Hand-over from yesterday's visit to an electronics assembler.

They lay strips of adhesive tape on circuit boards and other flat parts by hand, and the strips wander. They want a benchtop tape applicator gantry that lays, cuts and presses down each strip, with the tape's liner left on. They run their machines themselves and pay for repairs, so wear parts must come off with ordinary hand tools.

**Work**
- Field 300 x 300 mm. All strips on a part run the same way.
- Parts from 50 x 50 to 300 x 300 mm, up to 20 mm thick and 5 kg. Nothing may stand over the face that is taped. Thickness changes only between jobs.
- Film tape 5 to 50 mm wide and up to 0.2 mm thick, on 76 mm cores. Rolls reach 250 mm across and 1.5 kg.
- Shortest strip 30 mm, placed within 1 mm.
- At least 50 N on the tape as it goes down.
- It must move over the field at 500 mm/s.

**Site**
- Indoor bench. The space is 700 wide, 800 deep and 900 mm high under a shelf. The bench takes 90 kg.
- One 220 V, 50 Hz socket, 400 W. Shop air at 5 bar.
- A stop button must cut the power to the drives.

**Business**
- About 100 machines a year, at a middle price. It has to cost clearly less than a full production cell, but must not feel like a kit.
- We build it ourselves: a small machine shop with mills, lathes and sheet-metal work. There is no money for casting dies or injection moulds, and two fitters do the assembly.

---

**What the strip asks for**

The tape must be pulled off a roll, fed to a known end, pressed down, cut and rolled out to its tail. As all strips run one way, the head needs no turning axis. Two powered travels cover the field. Height changes only between jobs, so it is set by hand.

The largest working force is the press, 50 N or more. The moving masses set the drives: I estimate 9 kg for the carriage with a full roll, and 12 kg for the table with its load.

**Fixed bridge, moving table**

A bridge that travels over a fixed table would save depth, but columns and beam add about 14 kg to the moving mass and need a drive on each side, kept square. A moving table takes 320 + 303 = 623 mm of depth, which fits the bench. The bridge stays still.

A single arm from one side would be cheaper. With a 15 x 120 mm aluminium section, 60 N at 450 mm bends it 60 x 450³ / (3 x 69,000 x 33,750) = 0.8 mm. The same plate on two columns 452 mm apart bends 0.05 mm. So the beam is a 15 mm plate on two 15 mm columns, with gussets outside them and folded covers around them.

The deck is 12 mm aluminium with two ribs, on a 620 mm wide console that holds the controls.

**Belts for 500 mm/s**

A screw of 10 mm lead would turn at 3,000 rpm, where a stepper has little torque left. A 20-tooth pulley of 3 mm pitch moves 60 mm a turn, so 500 mm/s needs 500 rpm and no reducer.

At 5 m/s² the carriage needs 9 x 5 = 45 N and the table 12 x 5 = 60 N, plus friction. The 3 N m and 2 N m closed-loop motors are rated at 180 N and 125 N on the belt. Each pulley shaft has a bearing on both sides of the belt and a jaw coupling, so the motor's own bearings carry no belt pull.

Each axis runs on two 15 mm profile rails, 80 mm apart. The press acts 158 mm in front of the beam's middle: 59 x 158 = 9.3 N m, or about 117 N up on one rail and down on the other. That is light work for these blocks.

A steel neck, 10 mm thick, carries the head out through an 11.4 mm slot in the beam's lid. It shifts the tape line by about 0.04 mm under the press; aluminium would give three times that.

**Holding a part with nothing on top**

Clamps would stand in the roller's way, so the table sucks. It has 225 holes at 19.4 mm pitch, each over a 0.5 mm throttle. One open throttle passes about 0.196 x 0.7 x 0.2 x 60 = 1.6 l/min. With one common chamber, a small part would leave over 200 holes bare, some 330 l/min, against 50 l/min from a compact ejector.

A large pump would need a larger hose and more power. Instead, ribs divide the chamber into five zones that nest about the corner where the part is located. The first 3 x 3 holes are always live. Four screw valves in the table's edge add the squares of 6, 9, 13 and 15 holes a side.

A 50 mm part covers the first zone. At 0.5 bar its nine 2 mm holes alone hold it with 9 x 3.14 x 0.05 = 1.4 N, or up to 38.8² x 0.05 = 75 N if the vacuum spreads between them. At steady speed the tape pulls with at most 0.2 N m / 38 mm = 5.3 N, and starting a full roll at 5 m/s² takes about 6.2 N. That needs 21 N at a friction of 0.3, which the roller's 59 N gives by itself. Between strips the roller is up, so the controller then starts and stops the table at no more than 2.5 m/s²: the part's own weight holds it up to 0.3 x 9.81 = 2.9 m/s².

**A head that swings down**

A vertical slide would lower the roller straight, but needs another guide. I hang the whole head on two sealed bearings and push it with a 12 mm bore cylinder. At 5 bar that gives 56.5 N on a 99 mm lever; the roller stands 94 mm to the side of the pivot, so it presses with 59 N, before the head's weight, the cylinder's friction and the tape's pull. It lands after about 11.5 of 15 mm stroke, so air and not a stop sets the force.

The price is that the roller moves about 2.6 mm sideways for each millimetre of height. A board 0.2 mm too thick shifts the strip by 0.5 mm.

Height is set on two 8 mm rods by an M8 screw with a knob, over 50 mm. A thumb screw locks it. A fourth motor would serve only at job changes.

**Feeding, cutting and stopping the tape**

A 42 mm stepper turns a 26 mm knurled roller: 0.3 N m / 13 mm = 23 N against the 5.3 N of reel drag. It feeds at 200 mm/s. A one-way clutch lets the carriage pull tape faster than that.

A blade parallel to the tape's end would shear 50 x 0.2 = 10 mm² at once, about 500 N at 50 N/mm². A slant of 4 mm across the blade leaves about 0.26 mm² in the cut, or 13 N, against 50 N from a twin-rod cylinder. Springs hold the moving blade on the fixed one. From blade to contact line lie about 24 mm of tape, which a strip of 30 mm covers.

**Making 100 a year**

Structural plates and head pieces are milled from 6061, with most holes reached in two or three set-ups. Shafts and rollers are turned. Covers and panels are laser-cut, and most are folded. Blades are cut from gauge plate, hardened and ground. Only the press roller's rubber needs a mould, a simple one that centres on the core's bare ends. Rails, motors, cylinders, solenoid valves, drag chain and controls are bought.

The two pairs of dowels under the table stand 136 and 158 mm apart. There the second pin enters a short slot, so these distances need not match exactly.

**Leads, assembly and service**

Six 4 mm air tubes and two cables climb the left column, pass through a drag chain of 55 mm bend radius and fall to the head. Two plugs part the electrical leads there. A 6 mm hose follows the table.

The fitters wire the gear plate and lower it into the console, build the table drive and columns on the deck, then add table, beam, height slide, head and reel. Front and rear panels close last, after the leads are landed.

One screw at the end of each axis draws its belt tight, once the idler's two lock screws are slack. The press roller's axle slips out after one set screw. The moving blade comes off with its two shoulder screws. The table motor leaves through a floor hatch, once the machine stands on blocks. At 70.5 kg it needs a hoist to set it there, and a lift table to draw it onto first, as no hook reaches under the shelf. Four M8 eyes stand in the deck's corners, each rated for 140 kg in a straight pull. The slings must rise upright past the beam, the drag chain and the reel, so they hang from a lifting frame of 570 x 520 mm. I estimate the centre of mass at 80 mm above the eyes, so the frame must hang at least 500 mm below the hook to keep the machine from tipping.

**Check against the brief**

The hood, the cut-back rollers and the reel axle's new place asked for in this text are not yet in the model below, and all three hold up its release.

- Field: met on parts at least 0.5 mm thick, with 306 and 303 mm between buffers. The locating strips are 0.5 mm thick, as 2 mm ones would stand above the taped face of a 1.6 mm board, and the roller could not press its first 3 mm at the left edge. The table top is countersunk under them, as their screws' heads are 1.9 mm deep. Missed on parts thinner than 0.5 mm, where the strips still stand above the taped face: the buyer must name the thinnest part, and the strips be made thinner than that.
- Parts: met in size, thickness and load. The first zone suits 50 x 50 mm, and the height range reaches about 39 mm over the table. The 5 kg load is in the drive sum.
- Liner: met, as nothing in the head peels it off.
- Tape width and rolls: met, but for the largest roll. The channel closes from 50.5 to 5.5 mm, and the hub is 75.5 mm. A 250 mm roll passes the head's pivot by only 0.5 mm, of which the core's play can take 0.25 mm and an uneven roll the rest, so the reel's axle must move further from the pivot.
- Cutting 0.2 mm film: to be tested.
- Shortest strip: met by geometry.
- Placement within 1 mm: to be tested. Board thickness is the main risk: 1 / 2.6 = 0.38 mm of error uses up the whole allowance, so we must ask how much it varies within a job.
- Press force: not shown. At the cylinder's rated 47 N the roller gets 47 x 99 / 94 = 49.5 N. The tape's 5.3 N, pulling 253 mm under the pivot, lifts it by 5.3 x 253 / 94 = 14 N, while the head's weight presses it down. That weight's moment must be worked out, and the cylinder needs a larger bore if the total stays under 50 N. The 50 mm rubber roller also bears on the part beside a narrow tape: shared evenly at 59 N, 5 mm tape would get 59 x 5 / 50 = 6 N, and only tape over 50 x 50 / 59 = 42 mm wide gets its 50 N. For each narrower tape that the buyer names, the machine therefore comes with a roller whose rubber is cut back to the tape's width, and is left at the end next to the head plate, where the tape runs. The whole force then bears on the tape. The wear of these rollers must be tested, and so must the yield of their rubber, as it shifts the strip.
- Speed: met for both travels by the drive sums. There is no dancer, so a full roll stopped dead from 500 mm/s would run on about 70 mm: its drag slows it at 0.5² / (2 x 0.07) = 1.8 m/s². The controller therefore ends each strip in a ramp of 1.5 m/s².
- Space: met without the hood. About 620 wide, 695 deep from stop button to pressure gauge, and 792 mm high with a full roll fully raised.
- Mass: met without the hood, at 70.5 kg. The 4 mm floor is aluminium, as steel would add 11.8 - 4.1 = 7.7 kg. The bench has 90 - 70.5 - 5 - 1.5 = 13 kg left, and a hood of some 650 x 650 x 600 mm takes 2 m² of 3 mm polycarbonate, or 7 kg. That leaves 6 kg for its frame and door, which are not designed yet, and the whole must be weighed.
- Power: to be tested. The two supplies could give 410 W together, though they should not both run full. Their losses come on top, so the real draw must be summed, and the drivers' currents set lower if it passes 400 W.
- Air at 5 bar: met but for the press force; all forces above are worked at it.
- Stop: met. The button drops a contactor on each side of the motor supply.
- Hand-tool repairs: met for blades, roller and belts.
- Price: not costed. Parts and hours must be priced against a production cell; the hours will also show whether two fitters can build 100 a year.
- Not like a kit: covers hide the drives and controls, but the buyer has yet to judge the look.

Weak spots: more than about 15 bare live holes lose the vacuum, so the operator must set the zones. The work area has no guard. It needs a clear hood with a door switch in the stop circuit, inside the site's 700 x 800 x 900 mm and the bench's 90 kg. Its frame, its door, the switch's place and the room for a full roll and the drag chain have still to be worked out.

design.py (build123d, millimetres) builds the pieces and their assembly, and ends with product, the parts list, where each made piece names the folder of its shop programs. Part 1 of 5:

FILE: design.py
"""Benchtop tape applicator gantry: a vacuum table on Y, and a swinging tape head on a hand-set Z slide on X."""

import math
from contextlib import contextmanager

from build123d import *


UP, DOWN, LEFT, RIGHT, FRONT, BACK = (0, 0, 1), (0, 0, -1), (-1, 0, 0), (1, 0, 0), (0, -1, 0), (0, 1, 0)
CUT = Mode.SUBTRACT


def grid(firsts, seconds):
    return [(a, b) for a in firsts for b in seconds]


def pair(middle, half):
    return (middle - half, middle + half)


def square(pitch, centre=(0, 0)):
    return grid(pair(centre[0], pitch / 2), pair(centre[1], pitch / 2))


def polar(radius, angle, centre=(0, 0)):
    return (centre[0] + radius * math.cos(math.radians(angle)), centre[1] + radius * math.sin(math.radians(angle)))


def ring(radius, count, start=0, centre=(0, 0)):
    return [polar(radius, start + 360 * k / count, centre) for k in range(count)]


def point(frame, *xyz):
    return (frame * Pos(*xyz)).position


def plan(frame, points):
    """Points of a frame's plane, seen in the plane that carries the frame."""
    return [tuple(point(frame, *p))[:2] for p in points]


# ---------------------------------------------------------------- sizes

# Metric screws: pitch, clearance drill, counterbore, depth of a blind thread
PITCH = {3: 0.5, 4: 0.7, 5: 0.8, 6: 1, 8: 1.25, 10: 1.5}
CLEAR = {3: 3.4, 4: 4.5, 5: 5.5, 6: 6.6, 8: 9, 10: 11}
COUNTERBORE = {3: 6.5, 4: 8, 5: 9.5, 6: 11}
THREAD_DEPTH = {3: 8, 4: 10, 5: 12, 6: 15}
SUNK_HEAD = 2.24  # an ISO 10642 head, in thread diameters
LEAD_IN, REAM_STOCK = 0.4, 0.1
TIGHT, JOURNAL, SLIP = 0.02, 0.006, 0.02  # a pressed pin's hole is under size; a shaft is k5 in a pressed ring, and under size in a loose one
CLINCH_HOLE = 4.2  # for an M3 self-clinching nut
O_RING, O_GROOVE, O_DEPTH = 1.5, (-3.2, -1.2), 1.2  # a ring squeezed 20% holds each pull-off cap
SHEET, BEND_R = 1.5, 1.5
BEARINGS = {"608": (8, 22, 7), "626": (6, 19, 6), "686": (6, 13, 5), "698": (8, 19, 6),
            "6800": (10, 19, 5), "6002": (15, 32, 9), "6202": (15, 35, 11), "CSK8": (8, 22, 9)}
SEATS = {number: (outside - 0.01, wide) for number, (_, outside, wide) in BEARINGS.items()}  # N7 housings for the outer rings
AXLE_D, AXLE_BORE, SHIM_T = 5.99, 6.02, 0.5  # a ground 6 g6 pin slips through its fork and the rings of a 686
DOWEL_D, DOWEL_IN, DOWEL_OUT = 4, 6.5, 3.5  # ISO 2338, 4 x 10
DOWEL_SLOT_W, DOWEL_SLOT_RUN, DOWEL_ROOM = DOWEL_D + 2 * SLIP, 1, DOWEL_OUT + 0.5  # the slot's width is held to +-0.02

# Console
HALF, DEPTH = 310, 620
SILL_Z, KNEE_Z, DECK_Z, PANEL_LEAN = 43, 88, 200, 20
DECK_T, WALL_T, FLOOR_T, DECK_FRONT, LEDGE_FRONT = 12, 12, 4, 62, 48
SILL_GAP = 1.5  # the front panel goes on with this play, which shims then fill
FLOOR_Z = SILL_Z + SHEET + SILL_GAP
WALL_Z = FLOOR_Z + FLOOR_T
WALL_H, WALL_X = DECK_Z - DECK_T - WALL_Z, HALF - WALL_T / 2
WALL_SCREW_Y = (95, 255, 415, 575)
WALL_SCREWS = grid(pair(0, WALL_X), WALL_SCREW_Y)
FEET = grid(pair(0, 277), (45, 575))
LIFTING_EYES = grid(pair(0, 285), (80, 600))  # in front of the beam and behind it, so that the slings rise straight
HATCH_W, HATCH_PITCH = 70, 82
PANEL_SCREW_X = (-262, 0, 262)
LEDGE_SCREWS, SILL_SCREWS = grid(PANEL_SCREW_X, [55]), grid((-230, 0, 230), [14])
PANEL = Pos(0, 0, KNEE_Z - SILL_Z) * Rot(90 - PANEL_LEAN, 0, 0)  # the sloping face, from the panel's lower edge
SCREEN_AT, START_AT, STOP_AT = (-193, 58), (144, 53), (241, 53)
SCREEN, SCREEN_CUT, BUTTON_HOLE = (138, 86), (130, 78), 22.3  # IEC 60947-5-1 hole for 22 mm buttons
SCREEN_DEPTH, SCREEN_SCREWS = 26, grid(pair(0, 45), pair(0, 33))
RIB_Y, RIB_SCREW_X, RIB_H = (300, 560), (-270, -110, 110, 270), 20
REAR_SCREW_Z = (70, 165)
FAN_AT, INLET_AT, REGULATOR_AT, BULKHEADS = (150, 118), (255, 120), (-215, 125), [(-275, 72), (-135, 125)]
FAN_PITCH, INLET_SCREWS, REGULATOR_SCREWS = 71.5, grid(pair(0, 20), [0]), grid(pair(0, 27), [28])

# Gear plate
SPACER_H, GEAR_T = 8, 4
GEAR_Z = WALL_Z + SPACER_H + GEAR_T
GEAR_SCREWS = grid((-260, 0, 260), (160, 550))
DIN_Y, DIN_Z, DIN_H, DIN_X, DIN_SCREW_X = 440, 55, 7.5, (-190, 285), (-140, 60, 260)  # the rail stands upright, so that its terminals face the rear opening
BRACKET_W, BRACKET_T, BRACKET_SCREWS = 30, 4, grid(pair(0, 8), [-28])
RAIL_UNIT_X = {"PLC": -110, "Safety relay": -10, "Drive contactor": 38, "Contactor": 86, "Terminal block": 151, "Control supply": 219, "Breaker": 265}
DRIVERS_AT, FEED_DRIVER_AT, MOTOR_SUPPLY_AT = [(-205, 215), (-72, 215)], (80, 215), (135, 335)  # the drivers' plugs face the front opening
MANIFOLD_AT, EJECTOR_AT = (-215, 395), (-210, 520)
EARTH_ROW, EARTH_FRONT = grid(range(165, 246, 20), [535]), (235, 160)
FLOOR_EARTH, DECK_EARTH, REAR_EARTH, PANEL_EARTH = (90, 585), (110, 582), (60, 95), (190, 68)
STUD_FLANGE, STUD_NUT, STUD_END, STAR_T = 1, 3.2, 12, 0.5
DRIVER_EARS, MOTOR_SUPPLY_EARS = grid(pair(0, 55), [0]), grid(pair(0, 114), pair(0, 25))
MANIFOLD_EARS, EJECTOR_EARS = grid(pair(0, 46), [0]), grid([0], pair(0, 25))

# Bridge
COLUMN_X, COLUMN_T, COLUMN_H, BRIDGE_Y, BRIDGE_D = 226, 15, 330, 456.5, 120
COLUMN_MID = COLUMN_X + COLUMN_T / 2
COLUMN_SCREW_Y, COLUMN_DOWEL_Y, COVER_SCREW_Z = pair(0, 42), pair(0, 22), (15, 165, 315)
COLUMN_TOP_SCREW_Y, COLUMN_TOP_DOWEL_Y = {"left": COLUMN_SCREW_Y, "right": pair(0, 24)}, 53  # clear of the X rails
COLUMN_TOP_DOWEL_IN = 9  # its drill stops short of the cover's thread below
BEAM_FOOT_SCREWS = grid([-COLUMN_MID], COLUMN_TOP_SCREW_Y["left"]) + grid([COLUMN_MID], COLUMN_TOP_SCREW_Y["right"])
GUSSET_Y, GUSSET_W, GUSSET_FOOT = 8, 60, 45
GUSSET_SCREW_Z = {"right": (27, 117, 207), "left": (27, 77)}
BEAM_Z, BEAM_T, BEAM_H, END_T = DECK_Z + COLUMN_H, 15, 65, 12
BEAM_TOP, END_H, END_X = BEAM_Z + BEAM_H, BEAM_H - BEAM_T - SHEET, HALF - END_T / 2
BEAM_SCREW_X, BEAM_REAR_SCREW_X, END_SCREW_Y, BEAM_SLOT = (-290, 0, 290), (-262, 0, 262), pair(0, 28), (9.8, 21.2)
TRAY_Z, TRAY_W, TRAY_H, CHAIN_Y = 617, 62, 14, 37.5
POST_X, POST_SCREW_Y, PILLAR_Y = (-250, END_X), (36, 52), 44
LAMP_AT, LOOM_AT, LAMP_LEAD_AT, MOTOR_LEADS_AT = (-240, -27), (-282, 41), (-272, -30), (-272, -25)
SENSOR_LEAD_AT, SENSOR_LEAD_Z, ARCH_R, ARCH_Z = (272, 38), 320, 36, 17  # the lead crosses the column between the beam's screw and its dowel
LAMP_SCREWS = ring(25, 3, 90)

# Belt axes: x runs along the travel, z up from the face that carries the rails
RAIL_L, RAIL_Y, RAIL_H, RAIL_PITCH, RAIL_SEAT = 440, 40, 12.5, 60, 7.2  # 15 mm profile rail
RAIL_HOLES = [RAIL_PITCH * (k - 3.5) for k in range(8)]
RAIL_PINS = grid(pair(0, 180), [7.5 + DOWEL_D / 2 - RAIL_Y])  # the master rail is pushed against these, and the sled lines up the other
BLOCK_L, BLOCK_X, BLOCK_H, BLOCK_PITCH = 57, 30, 24, 26
BLOCKS = grid(pair(0, BLOCK_X), pair(0, RAIL_Y))
BLOCK_SCREWS = [p for at in BLOCKS for p in square(BLOCK_PITCH, at)]
PULLEY_TEETH, BELT_PITCH, PULLEY_R, BELT_T, BELT_W, BELT_Z = 20, 3, 9.17, 1.3, 15, 13.5  # HTD 3M
ANCHOR_T, ANCHOR_GROOVE, CLAMP_T, SLED_L, SLED_HALF, SLED_T, SLED_SINK = 8, 3, 5, 120, 58.5, 11, 5.5
ANCHOR_Y = PULLEY_R + BELT_T + ANCHOR_T / 2
ANCHOR_SCREW_X, CLAMP_SCREWS = pair(0, 46), grid(pair(0, 14), pair(BELT_Z, 9.5))
FORK_L, FORK_H, FORK_SCREWS, JACK_Z = 32, 28, grid((0, 23), [17.5]), 14  # the X fork's screws lie under the slot in the beam's lid
BUFFER_D, BUFFER_L, BUFFER_AT, BUFFER_POSTS = 16, 20, (-40, 26), {"X": (95, 35), "Y": (0, 35)}
NEMA23, NEMA23_PILOT, NEMA17, NEMA17_PILOT, MOTOR_SHAFT = 47.14, 38.1, 31, 22, 24
HOUSING_W, HOUSING_H, HOUSING_SPIGOT, HOUSING_SCREWS = 60, {"X": 85, "Y": 39}, 2, grid(pair(0, 18), pair(0, 23))
COUPLING_L, COUPLING_UP, COUPLING_SEAT = 30, 8, 2  # it stands this far over the motor's face
PULLEY_Z, PULLEY_SCREWS = pair(BELT_Z, 9), grid([0], pair(BELT_Z, 4))
SPAN_Z, SPAN_H, SPAN_R = 23, 32, 12.5  # the bridge over each drive pulley
SPAN_SCREWS, SPAN_DOWELS = grid([-7], pair(0, 24.5)), grid([0], pair(0, 19))
X_AT, X_MID, X_MOTOR, X_IDLER = -108, 36, -220, 260
Y_AT, Y_MID, Y_MOTOR, Y_IDLER = 241, 311, 94, 540
Y_LINE = -17
Y_ON_DECK = Pos(Y_LINE, 0, 0) * Rot(0, 0, 90)

# Y cover and table
Y_COVER_W, Y_END_H, Y_COVER_T, Y_ENDS = 140, 37, 2, (74, 584)
Y_COVER_MID, Y_COVER_SPAN = sum(Y_ENDS) / 2, Y_ENDS[1] - Y_ENDS[0]
Y_COVER_SCREW_X, Y_END_SCREW_X = pair(0, 48), pair(0, 55)
SKIRT_X, SKIRT_SCREWS = 69, grid([-11], pair(0, 160))
RISER_X, RISER_W, RISER_SCREW_Y, RISER_DOWEL_Y, CARRIER_T = 79, 12, (-35, 0, 35), -17.5, 8
SKIRT_H, WING_Z = 29, 30  # the saddle's wings pass through a slot of 8, too narrow for a finger (ISO 13857)
TABLE_AT, TABLE_W, TABLE_T, TABLE_Z = (-28, 262), 320, 10, 250
RISER_TOP = TABLE_Z - CARRIER_T - DECK_Z - BLOCK_H  # over the rail blocks
HOLE_PITCH, HOLE_COUNT, HOLE_D, PLENUM_W, GASKET_T, GASKET_GAP = 19.4, 15, 2, 279, 1.5, 1
TABLE_POST_D, TABLE_BOSS_D = 8, 16
THROTTLE_D, THROTTLE_L, TABLE_DOWELS = 0.5, 1.5, grid(pair(0, 3.5 * HOLE_PITCH), [2.5 * HOLE_PITCH])  # a throttle under each hole keeps the vacuum when up to 15 of the live ones lie open
TABLE_SCREWS = grid(pair(0, 68), pair(0, 75))
RIM = pair(0, 152.5)
RIM_SCREWS = grid(RIM, RIM) + grid(RIM, pair(0, 68)) + grid(pair(0, 68), RIM)
CARRIER_SCREWS = grid(pair(Y_LINE - TABLE_AT[0], RISER_X), [Y_AT - TABLE_AT[1] + y for y in RISER_SCREW_Y])
CARRIER_DOWELS = grid(pair(Y_LINE - TABLE_AT[0], RISER_X), [Y_AT - TABLE_AT[1] + RISER_DOWEL_Y])
STRIP, STRIP_SCREWS = (298, 9, 0.5), grid((-134, 0, 134), [0])  # thinner than the boards, so that the roller reaches their edges
STRIP_HOLE, STRIP_SINK = 5.9, 6  # the heads reach through the strip into the table top, but bear on the strip alone
STRIPS = [Pos(-143, -11) * Rot(0, 0, 90), Pos(11, 143)]
VACUUM_PORT, G_EIGHTH, G_EIGHTH_PITCH = (-124, -50), 9.73, 0.907  # G1/8
# Five vacuum zones nest about the corner of the locating strips. The smallest is always live; a valve in the left edge adds each of the others
CORNER_HOLE, ZONE_HOLES = HOLE_PITCH * (HOLE_COUNT - 1) / 2, (3, 6, 9, 13)  # a rib runs round each square of so many holes a side
ZONE_LEFT, ZONE_FLOOR, ZONE_MARGIN, ZONE_RIB, ZONE_R = -137.5, 7, 6, 5, 5.5
GALLERY_W, GALLERY_WALL, GALLERY_FLOOR, GALLERY_Y = 4, 3.5, 1.5, (-132, 116)  # it leads from the port to the valves
GALLERY_X, BRANCH_FLOOR, CORNER_BRANCH_Y, PORT_ROOM, PORT_WALL_R = ZONE_LEFT - GALLERY_WALL - GALLERY_W / 2, 6.5, 107, 11, 2
NEEDLE_Y, NEEDLE_Z, NEEDLE_TURNS, WELL_X, WELL_D = (50, 0, -85, -125), 4.5, 2, -133.5, 5.5
NEEDLE_LIFT, NEEDLE_SEAT = NEEDLE_TURNS * PITCH[5], TABLE_W / 2 + ZONE_LEFT - GALLERY_WALL  # fully open, the head is flush with the edge
GLAND_D, GLAND_L, NEEDLE_BORE, NEEDLE_STEM, NEEDLE_TIP = 5.8, 6.5, 3, 3.8, 2
NEEDLE_HEAD, NEEDLE_SLOT, NEEDLE_THREAD_L = -6, 1.2, 7.5
NEEDLE_RING, NEEDLE_GROOVE, NEEDLE_GROOVE_D = (4, 1), (-5.2, -3.7), 4.2  # an O-ring, squeezed 20%, seals the valve and keeps it set
NEEDLES, NEEDLE_THREAD = grid(NEEDLE_Y, [NEEDLE_Z]), (GALLERY_W - NEEDLE_SEAT, GALLERY_W - NEEDLE_SEAT + NEEDLE_THREAD_L)
SENSOR_SCREWS, SENSOR_RAIL_H = grid([15.5], pair(0, 9.5)), 6
SENSOR_RAIL_AT, SENSOR_RAIL_SCREWS, SENSOR_HOLE_AT = (84, 206), grid([0], pair(0, 69)), (115, 206)
Y_FLAG_AT, Y_FLAG_Z, FLAG_T, FLAG_SCREW_X = 17.5, 37, 1, pair(0, 8)

# Carriage and drag chain
NECK_Y, NECK_T, NECK_H, ARM_T, ARM_REAR = 15.5, 10, 18, 15, 33.5
ARM_Z = BEAM_Z + BEAM_T + BLOCK_H + SLED_T + NECK_H
NECK_SCREW_X, NECK_DOWEL_X, NECK_SINK, ARM_SCREW_X = (-31, 0, 31), pair(0, 20), 5.5, (-28, 0, 28)
MAST_AT, MAST_W, MAST_T, MAST_SCREWS = (-25, 1.5), 28, 4, grid(pair(0, 7), [-18])
LINK_P, LINK_H, LINK_W, LINK_INSIDE, LINK_FLOOR, LINK_BEND = 45, 35, 52, 38, 4, 55
LINKS, CHAIN_START, CHAIN_END, CHAIN_TOP = 12, -82, -100, 747.5
CHAIN_LOW = TRAY_Z + SHEET + LINK_H / 2
MAST_H = CHAIN_TOP - LINK_H / 2 - ARM_Z - ARM_T
CHAIN_SCREWS, CHAIN_TIE = grid([-33], pair(0, 12)), Pos(-17, 0, -1.2) * Rot(0, 90, 90)
X_SENSOR_ON_BEAM = Pos(-182, ARM_REAR + FLAG_T / 2) * Rot(0, 0, 90)

# Z slide: x to the right, y up from the foot of its base, z toward the front from the base's face
Z_FACE, Z_FOOT, Z_W, Z_H, Z_BASE_T = 383, 545, 82, 132, 10
Z_END_H, Z_END_T, Z_END_SCREW_X, Z_ROD_X, Z_ROD_D, Z_AXIS = 14, 17.5, pair(0, 19.5), pair(0, 30), 8, 9
Z_END_Y = (Z_END_H / 2, Z_H - Z_END_H / 2)
Z_DOWN, Z_UP, SLIDER_FACE, Z_PLATE_T = 15, 35, 25, 10
Z_ROD_SEAT, Z_JOURNAL, Z_THREAD = 9, 5.97, (Z_END_H + SHIM_T, Z_H - Z_END_H - SHIM_T - 0.05)
Z_BUSH_D, Z_BUSH_L, Z_BUSH_FLANGE, Z_NUT_D, Z_NUT_L, Z_NUT_SINK = 8, 12, (12, 1), 12, 18, 1
SLIDER_Y = (Z_END_H + Z_DOWN, Z_H - Z_END_H - Z_UP)
Z_LOCK_AT = (sum(SLIDER_Y) / 2, Z_AXIS)  # a thumb screw bears on the right rod, behind the Z plate
Z_PLATE_SCREWS, Z_PLATE_DOWELS = grid(pair(0, 16.5), (45.5, 88.5)), grid(pair(0, 16.5), [67])
KNOB_D, KNOB_H, KNOB_GAP, KNOB_FELT_T, KNOB_SCREW = 30, 35, 1.5, 2, 8
REEL_AT, PIVOT_AT, CYLINDER_AT = (-54, 86.5), (48, -18), (-56, -16)

# Reel: z toward the front from the Z plate's face
REEL_ANGLE, FLANGE_D, FLANGE_T, FLANGE_Z = -37, 243, 3, 21
HUB_D, HUB_T, HUB_L, SNOUT_D, HUB_PILOT = 75.5, 8, 90, 25, 50  # seat for a 76 mm (3 inch) tape core
HUB_SCREWS, REEL_SPAN, PLUNGER_Z, SNOUT_VENT_Z = ring(31.5, 4, 45), 78, 3.5, 82
PLUNGERS = [Rot(0, 0, turn) * Pos(HUB_D / 2, 0, FLANGE_T + PLUNGER_Z) * Rot(0, 90, 0) for turn in range(0, 360, 90)]  # they grip the core
BAR, BAR_Z, BAR_HOLE_D, BAR_HOLE_PITCH = (240, 31, 3), 64, 24.5, 33.5
BAR_PAD_X, BAR_PAD_T = (36, 64), 5
COLLAR_W, COLLAR_T, COLLAR_SCREWS = 37, 15, grid(pair(0, 13.5), pair(0, 11))
FELT_T, FELT_BORE, DRAG_WASHER_T = 1.5, 32, 2.5
SPRING_D, SPRING_WIRE, SPRING_COILS, SPRING_FITTED, SPRING_FREE = 16, 1.6, 2.5, 10, 14.5  # 35 N on the felt give a drag of 0.2 N m
SPRING_Z = FLANGE_Z - FELT_T - DRAG_WASHER_T - SPRING_FITTED
DRAG_FLAT, DRAG_PLAY = 5.1, 0.5  # two flats keep the drag plate from turning

# Tape head: x down along the tape from the pivot, y across it to the right, z toward the front from the plate's face
HEAD_SLOPE, HEAD_T, HEAD_HALF, HEAD_L, HEAD_GAP = 60, 10, 23, 246, 6
HEAD_ON_PLATE = Pos(*PIVOT_AT, HEAD_GAP + HEAD_T) * Rot(0, 0, 180 + HEAD_SLOPE)
PIVOT_SEAT, PIVOT_BOSS, PIVOT_FOOT = 37, 12, -HEAD_T - HEAD_GAP
PIVOT_THREAD, PIVOT_RELIEF = (PIVOT_FOOT - Z_PLATE_T, PIVOT_FOOT + 0.5), PIVOT_FOOT + 3
TAPE_Z, TAPE_W, WIDTH_RANGE = 8, 50.5, 45  # channel for tape from 5 to 50 wide
TAPE_MID, TAPE_END = TAPE_Z + TAPE_W / 2, TAPE_Z + TAPE_W
GUIDE_AT, FEED_AT, PRESS_AT = (47, -13), (142, 2), (261, 10)
PRESS_D, PRESS_W, CORE_D, CORE_L, CORE_BORE, PRESS_AXLE_L = 19, 50, 15.5, 54, 11.5, 65
ROLLER_D, RING_D, RING_T, RING_SLIT, RING_GRIP, ROLLER_SEATS = 26, 38, 6, 1.5, 0.09, (9, 12)
ROLLER_Z, ROLLER_L = TAPE_Z - RING_T, TAPE_W + 2 * RING_T
AXLE_END = ROLLER_Z + ROLLER_L - ROLLER_SEATS[1] + BEARINGS["608"][2]
FEED_SLEEVE_Z, FEED_SLEEVE_L = ROLLER_Z + ROLLER_SEATS[0], ROLLER_L - sum(ROLLER_SEATS)
LUG_AT, LUG_T, LUG_SINK, LUG_SCREWS = (118, -29.5), 4, 2.5, grid((-18, 14), [12])
LUG = (-24, 22, -6.5, 17.5)
PRESS_STROKE, NIP_STROKE, CUT_STROKE = 15, 5, 10
NIP_LIFT = 4  # the rest of the stroke is left over, so that the roller bears on the tape
SPACER_W, SPACER_L, SPACER_SPIGOT, SPACER_SINK, SPACER_SCREWS = 42, 46, 26, 20, grid(pair(0, 17.5), [0])
FEED_WEB, FEED_COLLAR_Z, FEED_COUPLING_L = (-2, 3), -11, 25  # from the head plate's back; the web parts the two bearings
NOSE_X, NOSE_Y, NOSE_W, LIP_SEAT = 166, (-1, 28), 2 * TAPE_MID, 25
TAPE_Y = PRESS_AT[1] + PRESS_D / 2 - 0.2  # the channel's floor points along the press roller's tangent
LIP_Y = TAPE_Y + 2
NOSE_L, NOSE_CORNER, NOSE_POST = HEAD_L - NOSE_X, 5, 10
RAMP_Y, RAMP_L, RAMP_R = 10, 20, 20
RIB_W, RIB_DEPTH, RIB_PITCH, RIB_COUNT = 0.8, 1.5, 5, 10
GUIDE_X, GUIDE_T, KEY_X, KEY_W, KEY_L, KEY_DEPTH = (30, 66), 6, 31, 10, 12, 9
GUIDE_SLOTS = ((COUNTERBORE[3], 3.5), (CLEAR[3], TAPE_Y - KEY_DEPTH - NOSE_Y[0] + 0.5))  # width and depth
GUIDE_SLOT_Z = TAPE_END + (GUIDE_T - WIDTH_RANGE + CLEAR[3] - 3) / 2
NOSE_SCREWS, NOSE_DOWELS, LIP_SCREWS = grid((9, 59), [7]), grid((22, 48), [7]), grid((45, 55, 65), [4])
YOKE_L, YOKE_Y, YOKE_EYE, YOKE_SET_Z, YOKE_SCREWS = 13, 7, 6.5, 3, grid([-6.5], pair(TAPE_MID, 12))
BLADE_T, FIXED_BLADE_SCREWS, EAR_Y, EAR_HALF = 2.5, grid([12.5], pair(TAPE_MID, 20)), (7.5, 28), 4.45
BLADE_EDGE, BLADE_BEVEL, ANVIL_BEVEL, BLADE_SINK = ((22, TAPE_Z - 0.6), (26, TAPE_END + 0.6)), 40, 60, 0.3
BLADE_STUDS, STUD_D, STUD_L, STUD_THREAD = grid([21.5], pair(TAPE_MID, 30)), 4, 8, 7
CUP_D, CUP_FLOOR, BLADE_LIFT = 9, 1, 0.5
BLADE_SPRING_D, BLADE_SPRING_WIRE, BLADE_SPRING_COILS, BLADE_SPRING_FREE = 6, 0.7, 2, 6  # 12 N at each end of the blade
BLADE_SPRING_FITTED = STUD_L - BLADE_T - CUP_FLOOR
CUTTER_AT, CUTTER_L, CUTTER_T, CUTTER_FACE, HOLDER_T = (219, -37), 52, 17, 31, 8
CUTTER_SCREWS, CUTTER_ROD_X, HOLDER_SCREW_X = grid(pair(0, 17), [25]), pair(0, 9), pair(0, 16)
CUTTER_Z = -HEAD_T - CUTTER_T / 2
HOLDER_Z, HOLDER_END, BLADE_PINS = (-27.5, -11.5), HEAD_L + 2, grid((0, 35), [CUTTER_Z])
SLIDE_X, SLIDE_RAIL_Y, SLIDE_BLOCK_Y, SLIDE_H = 184, 2, 7, 10  # MGN9 ball guide behind the head plate
SLIDE_RAIL_SCREWS, SLIDE_BLOCK_SCREWS = grid([0], (-20, 0, 20)), grid(pair(0, 7.5), pair(0, 8))
ROCKER_AT, CRANK_R, NIP_TILT, NIP_Z = (158, 45), 12, 8, -22
NIP_D, NIP_ANGLE, TONGUE_W, NIP_AXLE_D, NIP_AXLE_L = 14, 80, 8, 6.5, 45  # at this angle the rocker makes 48 N of the cylinder's 33
NIP_W = (PRESS_W - TONGUE_W) / 2 - 0.2
NIP_AT = polar((ROLLER_D + NIP_D) / 2 + 0.1, NIP_ANGLE, (FEED_AT[0] - ROCKER_AT[0], FEED_AT[1] - ROCKER_AT[1]))  # from the rocker's shaft, on 0.1 of tape
ROCKER_Z, ROCKER_W, CRANK_Z, CRANK_T = 10, 34, -16.5, 6
NIP_LINE = Pos(*ROCKER_AT) * Rot(0, 0, NIP_TILT) * Pos(0, -CRANK_R, NIP_Z)  # at the crank pin, x along the nip cylinder
NIP_BRACKET_X, NIP_BRACKET_T, NIP_BRACKET_SCREWS, KNUCKLE_L = -54, 10, grid([5], (-19, -10)), 30
SPARE_HOLES, HOSE_POST_X = [(106, 1), (70, 0), (228.5, -11.5)], 150
PRESS_SPAN = Vector(*plan(HEAD_ON_PLATE, [LUG_AT])[0]) - Vector(*CYLINDER_AT)
PRESS_PORT_X, ROD_END_L = (14, 34), 27


# ---------------------------------------------------------------- features


def spots(way, level, points=((0, 0),)):
    """Places on the face that looks along way at that level; the points give the two other coordinates, in order."""
    k = [abs(v) for v in way].index(1)
    return [Location(Plane((*p[:k], level, *p[k:]), x_dir=(0, 1, 0) if k == 0 else (1, 0, 0), z_dir=way)) for p in points]


def outline(corners, plane=Plane.XY):
    """A sketch through corners (x, y) or (x, y, fillet radius)."""
    if sum(a[0] * b[1] - a[1] * b[0] for a, b in zip(corners, [*corners[1:], corners[0]])) < 0:
        corners = corners[::-1]
    with BuildSketch(plane, mode=Mode.PRIVATE) as sketch:
        Polygon(*[c[:2] for c in corners], align=None)
        for x, y, radius in (c for c in corners if len(c) == 3):
            fillet(sketch.vertices().sort_by_distance((x, y, 0))[0], radius)
    return sketch.sketch


def oblong(x0, x1, y0, y1, radius=0):
    return [(*c, radius) if radius else c for c in ((x0, y0), (x1, y0), (x1, y1), (x0, y1))]


def bevelled(x0, x1, y0, y1, cut):
    return [(x0 + cut, y0), (x1 - cut, y0), (x1, y0 + cut), (x1, y1 - cut), (x1 - cut, y1), (x0 + cut, y1), (x0, y1 - cut), (x0, y0 + cut)]


def folded(path, t=SHEET, radius=BEND_R):
    """Corners of the section of a bent sheet whose metal lies left of the path."""
    ways = [(Vector(*b) - Vector(*a)).normalized() for a, b in zip(path, path[1:])]
    near, far = [], []
    for corner, a, b in zip(path, [ways[0], *ways], [*ways, ways[-1]]):
        shift, turn = Vector(-a.Y - b.Y, a.X + b.X) * (t / (1 + a.dot(b))), a.cross(b).Z
        radii = [(), ()] if abs(turn) < 1e-9 else [(radius + t,), (radius,)][:: 1 if turn > 0 else -1]
        near.append((*corner, *radii[0]))
        far.append((corner[0] + shift.X, corner[1] + shift.Y, *radii[1]))
    return near + far[::-1]


def stepped(steps, start=0, edge=LEAD_IN):
    """Half section of a shaft along z from steps (diameter, end), with both ends chamfered."""
    corners, z = [], start
    for d, end in steps:
        ramp = 0.5 if corners and abs(d / 2 - corners[-1][0]) < 0.05 else 0  # on and off a bearing's seat
        corners += [(d / 2, z + ramp), (d / 2, end)]
        z = end
    (r0, _), (r1, _) = corners[0], corners[-1]
    return outline([(0, start), (r0 - edge, start), (r0, start + edge), *corners[1:-1], (r1, z - edge), (r1 - edge, z), (0, z)], Plane.XZ)


def block(x0, x1, y0, y1, z0, z1, mode=Mode.ADD):
    with Locations((x0, y0, z0)):
        Box(x1 - x0, y1 - y0, z1 - z0, align=Align.MIN, mode=mode)


def boss(places, d, height):
    with Locations(*places):
        Cylinder(d / 2, height, align=(Align.CENTER, Align.CENTER, Align.MIN))


def hexagon(across, z0, z1, mode=Mode.ADD):
    extrude(outline(ring(across / math.sqrt(3), 6), Plane.XY.offset(z0)), z1 - z0, mode=mode)


def drilled(places, d, depth):
    with Locations(*places):
        Cylinder(d / 2, depth, align=(Align.CENTER, Align.CENTER, Align.MAX), mode=CUT)


def coned(places, d, mouth):
    with Locations(*places):
        Cone(d / 2, mouth / 2, (mouth - d) / 2, align=(Align.CENTER, Align.CENTER, Align.MAX), mode=CUT)


def tapped(places, m, through=None, depth=None):
    """A thread at its major diameter; a blind one is drilled three pitches deeper."""
    depth = through or depth or THREAD_DEPTH[m]
    drilled(places, m, depth)
    if not through:
        drilled(places, m - PITCH[m], depth + 3 * PITCH[m])


def counterbored(places, m, through, sink=None):
    drilled(places, CLEAR[m], through)
    drilled(places, COUNTERBORE[m], sink or m + 0.5)


def countersunk(places, m, through, sink=0):
    drilled(places, CLEAR[m], through)
    coned(places, CLEAR[m], SUNK_HEAD * m + 2 * sink)


def cable_way(places, d, through):
    """A hole with both edges chamfered."""
    drilled(places, d, through)
    coned(places + [at * Pos(0, 0, -through) * Rot(180, 0, 0) for at in places], d, d + 2)


def seat(places, d, depth):
    """A reamed or bored hole with a lead-in."""
    drilled(places, d, depth)
    coned(places, d, d + 2 * LEAD_IN)


def dowelled(places, d, depth):
    """A blind reamed hole with room under the reamer."""
    seat(places, d, depth)
    drilled(places, d - REAM_STOCK, depth + 1)


def dowel_slot(at):
    """A slot along x in the underside, with a lead-in: the second pin of a pair only keeps the piece from turning."""
    with BuildSketch(mode=Mode.PRIVATE) as slot, Locations(at):
        SlotCenterToCenter(DOWEL_SLOT_RUN, DOWEL_SLOT_W)
    extrude(slot.sketch, DOWEL_ROOM, mode=CUT)
    with BuildSketch(mode=Mode.PRIVATE) as mouth, Locations(at):
        SlotCenterToCenter(DOWEL_SLOT_RUN, DOWEL_SLOT_W + 2 * LEAD_IN)
    extrude(mouth.sketch, LEAD_IN, taper=45, mode=CUT)


def coupling_screws(length):
    """Where the two clamp screws lie in a jaw coupling."""
    return grid([-6.3], (length / 6, length * 5 / 6))


# ---------------------------------------------------------------- console


def belt_axis_holes(frame, thick, motor, mid, idler, through=None):
    """Threads and pins for the rails, the idler fork and the drive of one axis, and the seat of its pulley shaft."""
    drive = frame * Pos(motor, 0)
    rails, shaft = grid([mid + x for x in RAIL_HOLES], pair(0, RAIL_Y)), plan(drive, [(0, 0)])
    tapped(spots(UP, 0, plan(frame, rails + plan(Pos(idler, 0), FORK_SCREWS)) + plan(drive, SPAN_SCREWS)), 4, through)
    dowelled(spots(UP, 0, plan(frame * Pos(mid, 0), RAIL_PINS) + plan(drive, SPAN_DOWELS)), DOWEL_D - TIGHT, DOWEL_IN)
    counterbored(spots(UP, 0, plan(drive, HOUSING_SCREWS)), 5, thick)
    drilled(spots(UP, 0, shaft), 19, thick)
    seat(spots(UP, 0, shaft), BEARINGS["608"][1] + SLIP, BEARINGS["608"][2])
    seat(spots(DOWN, -thick, shaft), NEMA23_PILOT, HOUSING_SPIGOT + 0.3)


def make_floor():
    with BuildPart() as part:
        side = [(HALF - 3, 4), (HALF - 3, DECK_FRONT + 0.5), (HALF, DECK_FRONT + 0.5), (HALF, DEPTH - SHEET)]
        extrude(outline(side + [(-x, y) for x, y in side[::-1]]), FLOOR_T)
        drilled(spots(UP, FLOOR_T, WALL_SCREWS), CLEAR[5], FLOOR_T)
        drilled(spots(UP, FLOOR_T, FEET), CLEAR[10], FLOOR_T)
        extrude(outline(oblong(*pair(Y_LINE, HATCH_W / 2), *pair(Y_MOTOR, HATCH_W / 2), 4)), FLOOR_T, mode=CUT)
        tapped(spots(UP, FLOOR_T, [*GEAR_SCREWS, *SILL_SCREWS, FLOOR_EARTH, *square(HATCH_PITCH, (Y_LINE, Y_MOTOR))]), 4, FLOOR_T)
    return part.part


def make_floor_hatch():  # the Y motor comes out here
    with BuildPart() as part:
        with BuildSketch():
            RectangleRounded(HATCH_PITCH + 14, HATCH_PITCH + 14, 4)
            with Locations(*square(HATCH_PITCH)):
                Circle(CLEAR[4] / 2, mode=CUT)
        extrude(amount=SHEET)
    return part.part


def make_side_wall():
    with BuildPart() as part:
        block(*pair(0, WALL_T / 2), DECK_FRONT, DEPTH - SHEET, 0, WALL_H)
        tapped(spots(UP, WALL_H, grid([0], WALL_SCREW_Y)) + spots(DOWN, 0, grid([0], WALL_SCREW_Y)), 5)
        tapped(spots(BACK, DEPTH - SHEET, [(0, z - WALL_Z) for z in REAR_SCREW_Z]), 4)
    return part.part


def make_deck():
    bridge = Pos(0, BRIDGE_Y)
    with BuildPart() as part:
        block(-HALF, HALF, DECK_FRONT, DEPTH, -DECK_T, 0)
        ledge = [(HALF - 12, LEDGE_FRONT), (HALF - 12, DECK_FRONT, 8), (HALF, DECK_FRONT), (HALF, DECK_FRONT + 1)]
        extrude(outline(ledge + [(-c[0], *c[1:]) for c in ledge[::-1]], Plane.XY.offset(-DECK_T)), DECK_T - SHEET)
        counterbored(spots(UP, 0, WALL_SCREWS), 5, DECK_T)
        tapped(spots(UP, 0, LIFTING_EYES), 8, DECK_T)
        tapped(spots(UP, 0, LEDGE_SCREWS + plan(Pos(*SENSOR_RAIL_AT), SENSOR_RAIL_SCREWS)), 3, DECK_T)
        # Y axis
        belt_axis_holes(Y_ON_DECK, DECK_T, Y_MOTOR, Y_MID, Y_IDLER, through=DECK_T)
        counterbored(spots(DOWN, -DECK_T, grid([Y_LINE + x for x in Y_END_SCREW_X], Y_ENDS)), 5, DECK_T)
        for turn in (0, 180):
            tapped(spots(UP, 0, plan(Pos(Y_LINE, Y_COVER_MID) * Rot(0, 0, turn) * Pos(SKIRT_X, 0), SKIRT_SCREWS)), 3, DECK_T)
        # columns, ribs, earth screw and cable ways
        feet = grid(pair(0, COLUMN_MID), COLUMN_SCREW_Y) + grid(pair(0, COLUMN_X + COLUMN_T + GUSSET_FOOT), [GUSSET_Y])
        counterbored(spots(DOWN, -DECK_T, plan(bridge, feet)), 6, DECK_T)
        seat(spots(UP, 0, plan(bridge, grid(pair(0, COLUMN_MID), COLUMN_DOWEL_Y))), 6, DECK_T)
        tapped(spots(DOWN, -DECK_T, [*grid(RIB_SCREW_X, RIB_Y), DECK_EARTH]), 4, depth=7.5)
        cable_way(spots(UP, 0, plan(bridge, [LOOM_AT, MOTOR_LEADS_AT])), 25, DECK_T)
        cable_way(spots(UP, 0, [SENSOR_HOLE_AT, *plan(bridge, [SENSOR_LEAD_AT])]), 9, DECK_T)
    return part.part


def make_deck_rib():
    with BuildPart() as part:
        block(*pair(0, HALF - WALL_T - 3), -10, 10, -RIB_H, 0)
        counterbored(spots(DOWN, -RIB_H, grid(RIB_SCREW_X, [0])), 4, RIB_H, 6)
    return part.part


def panel_section():
    brow = (DECK_Z - KNEE_Z) * math.tan(math.radians(PANEL_LEAN))
    return [(DECK_FRONT, DECK_Z - SILL_Z), (brow, DECK_Z - SILL_Z), (0, KNEE_Z - SILL_Z), (0, 0), (22, 0)]


def make_front_panel():
    with BuildPart() as part:
        extrude(outline(folded(panel_section()), Plane.YZ), HALF - SHEET, both=True)
        with BuildSketch(Plane(PANEL)):
            with Locations(SCREEN_AT):
                RectangleRounded(*SCREEN_CUT, 1)
            with Locations(START_AT, STOP_AT):
                Circle(BUTTON_HOLE / 2)
        extrude(amount=-SHEET, mode=CUT)
        drilled(spots(UP, DECK_Z - SILL_Z, LEDGE_SCREWS), CLEAR[3], SHEET)
        drilled(spots(DOWN, 0, SILL_SCREWS), CLEAR[4] + 0.3, SHEET)
    return part.part


def make_panel_cheek():
    top, *bends, _ = panel_section()
    with BuildPart() as part:
        extrude(outline([top, *[(*c, BEND_R + SHEET) for c in bends], (DECK_FRONT, 0)], Plane.YZ), SHEET / 2, both=True)
    return part.part


def make_rear_panel():
    with BuildPart() as part:
        with BuildSketch(Plane.XZ):
            with Locations((0, FLOOR_Z)):
                Rectangle(2 * HALF, DECK_Z - DECK_T - FLOOR_Z - 0.5, align=(Align.CENTER, Align.MIN))
            with Locations(FAN_AT), GridLocations(8, 0, 8, 1):
                SlotOverall(60, 4.5, rotation=90, mode=CUT)
            with Locations((-10, FAN_AT[1])), GridLocations(10, 0, 14, 1):
                SlotOverall(70, 4.5, rotation=90, mode=CUT)
            with Locations(INLET_AT):
                RectangleRounded(28, 48, 1, mode=CUT)  # IEC 60320 C14 inlet module
            with Locations(*BULKHEADS):
                Circle(14.3 / 2, mode=CUT)
            with Locations(*grid(pair(0, WALL_X), REAR_SCREW_Z), *square(FAN_PITCH, FAN_AT)):
                Circle(CLEAR[4] / 2, mode=CUT)
        extrude(amount=SHEET)
        drilled(spots(BACK, 0, plan(Pos(*INLET_AT), INLET_SCREWS) + plan(Pos(*REGULATOR_AT), REGULATOR_SCREWS)), CLINCH_HOLE, SHEET)
    return part.part


def gear_screws():
    """Where the boxed units are screwed to the gear plate."""
    units = [*[(at, DRIVER_EARS) for at in DRIVERS_AT], (FEED_DRIVER_AT, DRIVER_EARS), (MOTOR_SUPPLY_AT, MOTOR_SUPPLY_EARS),
             (MANIFOLD_AT, MANIFOLD_EARS), (EJECTOR_AT, EJECTOR_EARS)]
    return [p for at, ears in units for p in plan(Pos(*at), ears)]


def make_gear_plate():
    with BuildPart() as part:
        extrude(outline(oblong(-285, 285, 150, 560, 5)), -GEAR_T)
        drilled(spots(UP, 0, [*GEAR_SCREWS, *EARTH_ROW, EARTH_FRONT]), CLEAR[4], GEAR_T)
        tapped(spots(UP, 0, gear_screws() + [p for x in DIN_SCREW_X for p in plan(Pos(x, DIN_Y), BRACKET_SCREWS)]), 4, GEAR_T)
    return part.part


def make_rail_bracket():
    with BuildPart() as part:
        extrude(outline(folded([(-36, 0), (0, 0), (0, DIN_Z + 14)], BRACKET_T, BRACKET_T), Plane.YZ), BRACKET_W / 2, both=True)
        drilled(spots(DOWN, 0, BRACKET_SCREWS), CLEAR[4], BRACKET_T)
        tapped(spots(BACK, 0, [(0, DIN_Z)]), 4, BRACKET_T)
    return part.part

# ---------------------------------------------------------------- bridge


def column(side):
    """A column plate; +x is its outer face on the right and its inner face on the left."""
    inner = spots(LEFT if side == "right" else RIGHT, COLUMN_T / 2 * (-1 if side == "right" else 1), grid([GUSSET_Y], GUSSET_SCREW_Z[side]))
    with BuildPart() as part:
        block(*pair(0, COLUMN_T / 2), *pair(0, BRIDGE_D / 2), 0, COLUMN_H)
        if side == "left":  # the X motor hangs in a window
            extrude(outline(oblong(*pair(0, HOUSING_W / 2 + 2), 98, COLUMN_H + 20, 8), Plane.YZ), COLUMN_T, both=True, mode=CUT)
        else:  # the home sensor's lead comes down this side, away from the motor's
            cable_way(spots(RIGHT, COLUMN_T / 2, [(SENSOR_LEAD_AT[1], SENSOR_LEAD_Z)]), CLEAR[6], COLUMN_T)
        counterbored(inner, 5, COLUMN_T)
        tapped(spots(UP, COLUMN_H, grid([0], COLUMN_TOP_SCREW_Y[side])) + spots(DOWN, 0, grid([0], COLUMN_SCREW_Y)), 6)
        dowelled(spots(UP, COLUMN_H, [(0, COLUMN_TOP_DOWEL_Y)]), 6 - TIGHT, COLUMN_TOP_DOWEL_IN)
        dowelled(spots(DOWN, 0, grid([0], COLUMN_DOWEL_Y)), 6 + SLIP, 10)
        tapped(spots(FRONT, -BRIDGE_D / 2, grid([0], COVER_SCREW_Z)) + spots(BACK, BRIDGE_D / 2, grid([0], COVER_SCREW_Z)), 4, depth=8)
    return part.part


def make_left_column():
    return column("left")


def make_right_column():
    return column("right")


def gusset(side):
    top = GUSSET_SCREW_Z[side][-1] + 18
    with BuildPart() as part:
        extrude(outline([(0, 0), (GUSSET_W, 0), (GUSSET_W, 30), (22, top), (0, top)], Plane.XZ), COLUMN_T / 2, both=True)
        tapped(spots(LEFT, 0, grid([0], GUSSET_SCREW_Z[side])), 5)
        tapped(spots(DOWN, 0, [(GUSSET_FOOT, 0)]), 6)
    return part.part


def make_left_gusset():
    return gusset("left")


def make_right_gusset():
    return gusset("right")


def make_column_cover():
    wide, deep = HALF - COLUMN_X, BRIDGE_D / 2 + SHEET
    with BuildPart() as part:
        extrude(outline(folded([(0, -deep), (wide, -deep), (wide, deep), (0, deep)]), Plane.XY.offset(0.5)), COLUMN_H - 1)
        drilled(spots(FRONT, -deep, grid([COLUMN_T / 2], COVER_SCREW_Z)), CLEAR[4], 2 * deep)
    return part.part


def make_beam():
    with BuildPart() as part:
        block(-HALF, HALF, *pair(0, BRIDGE_D / 2), -BEAM_T, 0)
        belt_axis_holes(Pos(), BEAM_T, X_MOTOR, X_MID, X_IDLER)
        counterbored(spots(UP, 0, BEAM_FOOT_SCREWS), 6, BEAM_T)
        seat(spots(DOWN, -BEAM_T, grid(pair(0, COLUMN_MID), [COLUMN_TOP_DOWEL_Y])), 6, BEAM_T)
        counterbored(spots(DOWN, -BEAM_T, grid(pair(0, END_X), END_SCREW_Y) + [(POST_X[0], PILLAR_Y)]), 5, BEAM_T)
        cable_way(spots(UP, 0, [LOOM_AT]), 25, BEAM_T)
        cable_way(spots(UP, 0, [LAMP_LEAD_AT]), 11, BEAM_T)
        tapped(spots(FRONT, -BRIDGE_D / 2, grid(BEAM_SCREW_X, [-BEAM_T / 2])), 4, depth=8)
        tapped(spots(BACK, BRIDGE_D / 2, grid(BEAM_REAR_SCREW_X, [-BEAM_T / 2])), 4, depth=8)
    return part.part


def make_beam_end():
    with BuildPart() as part:
        half = BRIDGE_D / 2
        extrude(outline([(-half, 0), (half, 0), (half, END_H, 2), (-half, END_H, 2)], Plane.YZ), END_T / 2, both=True)
        tapped(spots(DOWN, 0, grid([0], END_SCREW_Y)), 5)
        tapped(spots(UP, END_H, grid([0], POST_SCREW_Y)), 4, depth=12)
        counterbored(spots(RIGHT, END_T / 2, [(0, JACK_Z)]), 4, END_T)
        tapped(spots(RIGHT, END_T / 2, [BUFFER_AT]), 5, END_T)
        drilled(spots(RIGHT, END_T / 2, grid(pair(0, RAIL_Y), [17.5])), 4.5, END_T)  # a needle greases the rail blocks through these
    return part.part


def make_beam_front_cover():
    face = -BRIDGE_D / 2 - SHEET
    with BuildPart() as part:
        extrude(outline(folded([(BEAM_SLOT[0], BEAM_H), (face, BEAM_H), (face, 0)]), Plane.YZ), HALF, both=True)
        drilled(spots(FRONT, face, grid(BEAM_SCREW_X, [BEAM_T / 2])), CLEAR[4], SHEET)
        drilled(spots(UP, BEAM_H, [LAMP_AT]), 14, SHEET)
        drilled(spots(UP, BEAM_H, plan(Pos(*LAMP_AT), LAMP_SCREWS)), CLINCH_HOLE, SHEET)
    return part.part


def make_beam_rear_cover():
    face = BRIDGE_D / 2 + SHEET
    with BuildPart() as part:
        extrude(outline(folded([(face, 0), (face, BEAM_H), (BEAM_SLOT[1], BEAM_H)]), Plane.YZ), HALF, both=True)
        drilled(spots(BACK, face, grid(BEAM_REAR_SCREW_X, [BEAM_T / 2])), CLEAR[4], SHEET)
        drilled(spots(UP, BEAM_H, grid(POST_X, POST_SCREW_Y)), CLEAR[4], SHEET)
        drilled(spots(UP, BEAM_H, [LOOM_AT]), 22, SHEET)
        drilled(spots(UP, BEAM_H, plan(X_SENSOR_ON_BEAM, SENSOR_SCREWS)), CLINCH_HOLE, SHEET)
    return part.part


def make_tray_pillar():
    with BuildPart() as part:
        block(*pair(0, END_T / 2), *pair(PILLAR_Y, 14), 0, END_H)
        tapped(spots(DOWN, 0, [(0, PILLAR_Y)]), 5)
        tapped(spots(UP, END_H, grid([0], POST_SCREW_Y)), 4, depth=12)
    return part.part


def make_tray_post():
    with BuildPart() as part:
        block(*pair(0, END_T / 2), 8, 58, 0, TRAY_Z - BEAM_TOP)
        drilled(spots(DOWN, 0, grid([0], POST_SCREW_Y)), CLEAR[4], TRAY_Z - BEAM_TOP)
    return part.part


def make_chain_tray():
    near, far = pair(CHAIN_Y, TRAY_W / 2)
    start = POST_X[0] - END_T / 2
    with BuildPart() as part:
        extrude(outline(folded([(near, TRAY_H), (near, 0), (far, 0), (far, TRAY_H)]), Plane.YZ.offset(start)), HALF - start)
        drilled(spots(DOWN, 0, grid(POST_X, POST_SCREW_Y)), CLEAR[4], SHEET)
        drilled(spots(DOWN, 0, plan(Pos(X_IDLER, 0), FORK_SCREWS)), 9, SHEET)  # the key reaches the idler fork's screws here
        drilled(spots(DOWN, 0, plan(Pos(CHAIN_START, CHAIN_Y), CHAIN_SCREWS)), CLINCH_HOLE, SHEET)
    return part.part


# ---------------------------------------------------------------- belt axes


def key_hole(axis):
    """Where a key reaches the coupling's lower screw, on the housing's right face."""
    y, z = coupling_screws(COUPLING_L)[0]
    return spots(RIGHT, HOUSING_W / 2, [(y, COUPLING_UP - HOUSING_H[axis] + z)])


def housing_features(high):
    """A block between a motor and the plate that it hangs under, with a pilot at each end."""
    extrude(outline(bevelled(*pair(0, HOUSING_W / 2), *pair(0, HOUSING_W / 2), 2)), -high)
    boss(spots(UP, 0), NEMA23_PILOT - 0.05, HOUSING_SPIGOT)
    drilled(spots(UP, HOUSING_SPIGOT), 25, high + HOUSING_SPIGOT)
    seat(spots(DOWN, -high), NEMA23_PILOT, 3)  # NEMA 23 pilot
    tapped(spots(UP, 0, HOUSING_SCREWS), 5)
    tapped(spots(DOWN, -high, square(NEMA23)), 4)


def make_coupling_housing():
    high = HOUSING_H["X"]
    with BuildPart() as part:
        housing_features(high)
        drilled(spots(DOWN, -high), 34, 50)
        tapped(key_hole("X"), 8, HOUSING_W / 2)  # plugged
        with BuildSketch(Plane.YZ):  # the lowered motor's shaft leaves through this notch
            with Locations((0, -high)):
                SlotOverall(2 * COUPLING_UP, 10, rotation=90)
        extrude(amount=-HOUSING_W, mode=CUT)
    return part.part


def make_y_motor_stool():
    with BuildPart() as part:
        housing_features(HOUSING_H["Y"])
        drilled(key_hole("Y"), 6.5, HOUSING_W / 2)
    return part.part


def pulley_shaft(motor_face):  # it runs in a bearing on each side of the belt
    (low, _, low_wide), (high, _, high_wide) = BEARINGS["608"], BEARINGS["626"]
    with BuildPart() as part:
        steps = [(low - SLIP, -low_wide - 1), (low + JOURNAL, 0), (11, PULLEY_Z[0]), (low - SLIP, SPAN_Z), (high + JOURNAL, SPAN_Z + high_wide)]
        revolve(stepped(steps, motor_face + MOTOR_SHAFT + 2), Axis.Z)
        block(3.5, 5, -4, 4, *pair(BELT_Z, 7), CUT)
    return part.part


def make_pulley_shaft():
    return pulley_shaft(-BEAM_T - HOUSING_H["X"])


def make_y_pulley_shaft():
    return pulley_shaft(-DECK_T - HOUSING_H["Y"])


def make_pulley_bridge():  # holds the bearing over a drive pulley
    _, outside, wide = BEARINGS["626"]
    with BuildPart() as part:
        side = [(-SPAN_R, 30, 1), (4, 30, 1), (4, 19, 8.5), (SPAN_R, 9, 5)]
        extrude(outline(side + [(c[0], -c[1], *c[2:]) for c in side[::-1]]), SPAN_H)
        block(-SPAN_R, SPAN_R, -15, 15, 0, SPAN_Z, CUT)
        drilled(spots(UP, SPAN_H), 16, SPAN_H)
        seat(spots(DOWN, SPAN_Z), outside + SLIP, wide + 0.1)
        counterbored(spots(UP, SPAN_H, SPAN_SCREWS), 4, SPAN_H)
        dowelled(spots(DOWN, 0, SPAN_DOWELS), DOWEL_D + SLIP, DOWEL_OUT + 1)
    return part.part


def make_idler_fork():
    with BuildPart() as part:
        block(-8, FORK_L, -11, 23, 0, FORK_H)
        extrude(outline(oblong(-20, 15.5, *pair(BELT_Z, 9 + SHIM_T), 3.2), Plane.XZ.offset(-12.5)), 25, mode=CUT)
        with BuildSketch():
            with Locations(*FORK_SCREWS):
                SlotCenterToCenter(5, CLEAR[4])
        extrude(amount=FORK_H, mode=CUT)
        seat(spots(UP, FORK_H), AXLE_BORE, FORK_H)
        tapped(spots(RIGHT, FORK_L, [(0, JACK_Z)]), 4)
    return part.part


def make_belt_anchor():  # its two screws are reached from above, and it slides out along the sled's groove with the belt
    top = BLOCK_H + ANCHOR_GROOVE
    with BuildPart() as part:
        extrude(outline(bevelled(-51, 51, *pair(0, ANCHOR_T / 2), 2), Plane.XY.offset(1)), top - 1)
        drilled(spots(BACK, ANCHOR_T / 2, CLAMP_SCREWS), CLEAR[3], ANCHOR_T)
        tapped(spots(UP, top, grid(ANCHOR_SCREW_X, [0])), 4)
    return part.part


def sled_features(half_width):
    """A plate on four rail blocks, with a groove from end to end for the belt anchor."""
    block(*pair(0, SLED_L / 2), -half_width, half_width, 0, SLED_T)
    block(*pair(0, SLED_L / 2), 3, 22, 0, ANCHOR_GROOVE, CUT)
    counterbored(spots(UP, SLED_T, BLOCK_SCREWS), 4, SLED_T, SLED_SINK)
    countersunk(spots(UP, SLED_T, grid(ANCHOR_SCREW_X, [ANCHOR_Y])), 4, SLED_T)


def make_x_carriage():
    with BuildPart() as part:
        sled_features(SLED_HALF)
        tapped(spots(UP, SLED_T, grid(NECK_SCREW_X, [NECK_Y])), 6, SLED_T)
        seat(spots(UP, SLED_T, grid(NECK_DOWEL_X, [NECK_Y])), DOWEL_D, SLED_T)
    return part.part


def make_y_saddle():  # its thin wings reach out over the skirts, and a riser stands on each
    wing = WING_Z - BLOCK_H
    with BuildPart() as part:
        block(-50, 50, -RISER_X, RISER_X, wing, SLED_T)
        for y in pair(0, RISER_X):
            block(-50, 50, *pair(y, RISER_W / 2), wing, RISER_TOP)
        sled_features(SLED_HALF)
        for turn in (0, 180):
            corner = [(SLED_L / 2, SLED_HALF), (SLED_L / 2, SLED_HALF + 1), (50, SLED_HALF + 1, 8.5), (50, SLED_HALF + 12)]
            extrude(outline(corner + [(-c[0], *c[1:]) for c in corner[::-1]], Plane(Pos(0, 0, wing) * Rot(0, 0, turn))), SLED_T - wing)
        extrude(outline([(-SLED_L / 2, -20), (-52, -11, 8.5), (-52, 11, 8.5), (-SLED_L / 2, 20)]), SLED_T, mode=CUT)  # clears the pulley bridge
        tapped(spots(UP, RISER_TOP, grid(RISER_SCREW_Y, pair(0, RISER_X))), 5, RISER_TOP)
        dowelled(spots(UP, RISER_TOP, grid([RISER_DOWEL_Y], pair(0, RISER_X))), DOWEL_D - TIGHT, DOWEL_IN)
        tapped(spots(FRONT, -RISER_X - RISER_W / 2, [(Y_FLAG_AT + x, Y_FLAG_Z - BLOCK_H) for x in FLAG_SCREW_X]), 3)
    return part.part


# ---------------------------------------------------------------- Y cover and table


def y_end(jack):
    buffer = plan(Rot(0, 180, 0), [BUFFER_AT])
    with BuildPart() as part:
        extrude(outline(oblong(*pair(0, SKIRT_X), *pair(0, END_T / 2), 2)), Y_END_H)
        tapped(spots(DOWN, 0, grid(Y_END_SCREW_X, [0])), 5)
        tapped(spots(UP, Y_END_H, grid(Y_COVER_SCREW_X, [0])), 3)
        if jack:  # the screw that draws the belt tight, and the buffer
            counterbored(spots(BACK, END_T / 2, [(0, JACK_Z)]), 4, END_T)
            tapped(spots(BACK, END_T / 2, buffer), 5, END_T)
        else:
            tapped(spots(BACK, END_T / 2, buffer), 5, depth=7.2)
    return part.part


def make_y_front_block():
    return y_end(jack=False)


def make_y_rear_block():
    return y_end(jack=True)


def make_y_cover():
    with BuildPart() as part:
        extrude(outline(oblong(*pair(0, Y_COVER_W / 2), *pair(0, Y_COVER_SPAN / 2 + END_T / 2 + 1), 2)), Y_COVER_T)
        drilled(spots(DOWN, 0, grid(Y_COVER_SCREW_X, pair(0, Y_COVER_SPAN / 2))), CLEAR[3], Y_COVER_T)
    return part.part


def make_y_skirt():
    with BuildPart() as part:
        extrude(outline(folded([(-17, 0), (0, 0), (0, SKIRT_H)]), Plane.XZ), (Y_COVER_SPAN - END_T - 1) / 2, both=True)
        drilled(spots(DOWN, 0, SKIRT_SCREWS), CLEAR[3], SHEET)
    return part.part


def make_table_carrier():
    with BuildPart() as part:
        extrude(outline(oblong(-103, 103, -85, 85, 2)), CARRIER_T)
        counterbored(spots(UP, CARRIER_T, CARRIER_SCREWS), 5, CARRIER_T)
        tapped(spots(UP, CARRIER_T, TABLE_SCREWS), 5, CARRIER_T)
        seat(spots(DOWN, 0, CARRIER_DOWELS[:1]), DOWEL_D, CARRIER_T)
        dowel_slot(CARRIER_DOWELS[1])
        seat(spots(UP, CARRIER_T, TABLE_DOWELS), DOWEL_D - TIGHT, CARRIER_T)
        anchor = plan(Pos(*TABLE_AT).inverse() * Y_ON_DECK * Pos(Y_AT, ANCHOR_Y), grid(ANCHOR_SCREW_X, [0]))
        drilled(spots(UP, CARRIER_T, anchor), 11, CARRIER_T)  # the key reaches the belt anchor's screws here
    return part.part


def vacuum_zones(level):
    """The plenum, parted by ribs, with a wall round the port and its branch."""
    with BuildSketch(Plane.XY.offset(level), mode=Mode.PRIVATE) as zones:
        Polygon(*oblong(ZONE_LEFT, PLENUM_W / 2, *pair(0, PLENUM_W / 2)), align=None)
        for count in ZONE_HOLES:
            near, edge = HOLE_PITCH * (count - 1) - CORNER_HOLE + ZONE_MARGIN, TABLE_W / 2
            far = near + ZONE_RIB
            Polygon((-edge, -far), (far, -far), (far, edge), (near, edge), (near, -near), (-edge, -near), align=None, mode=CUT)
        fillet(zones.vertices(), ZONE_R)
        with Locations(VACUUM_PORT):
            Circle(PORT_ROOM / 2 + GALLERY_WALL, mode=CUT)
            Rectangle(VACUUM_PORT[0] - GALLERY_X, GALLERY_W + 2 * GALLERY_WALL, align=(Align.MAX, Align.CENTER), mode=CUT)
        fillet(zones.vertices().sort_by_distance((*VACUUM_PORT, 0))[:4], PORT_WALL_R)
    return zones.sketch


def vacuum_gallery(level):
    with BuildSketch(Plane.XY.offset(level), mode=Mode.PRIVATE) as gallery:
        SlotCenterPoint((GALLERY_X, sum(GALLERY_Y) / 2), (GALLERY_X, GALLERY_Y[1]), GALLERY_W)
    return gallery.sketch
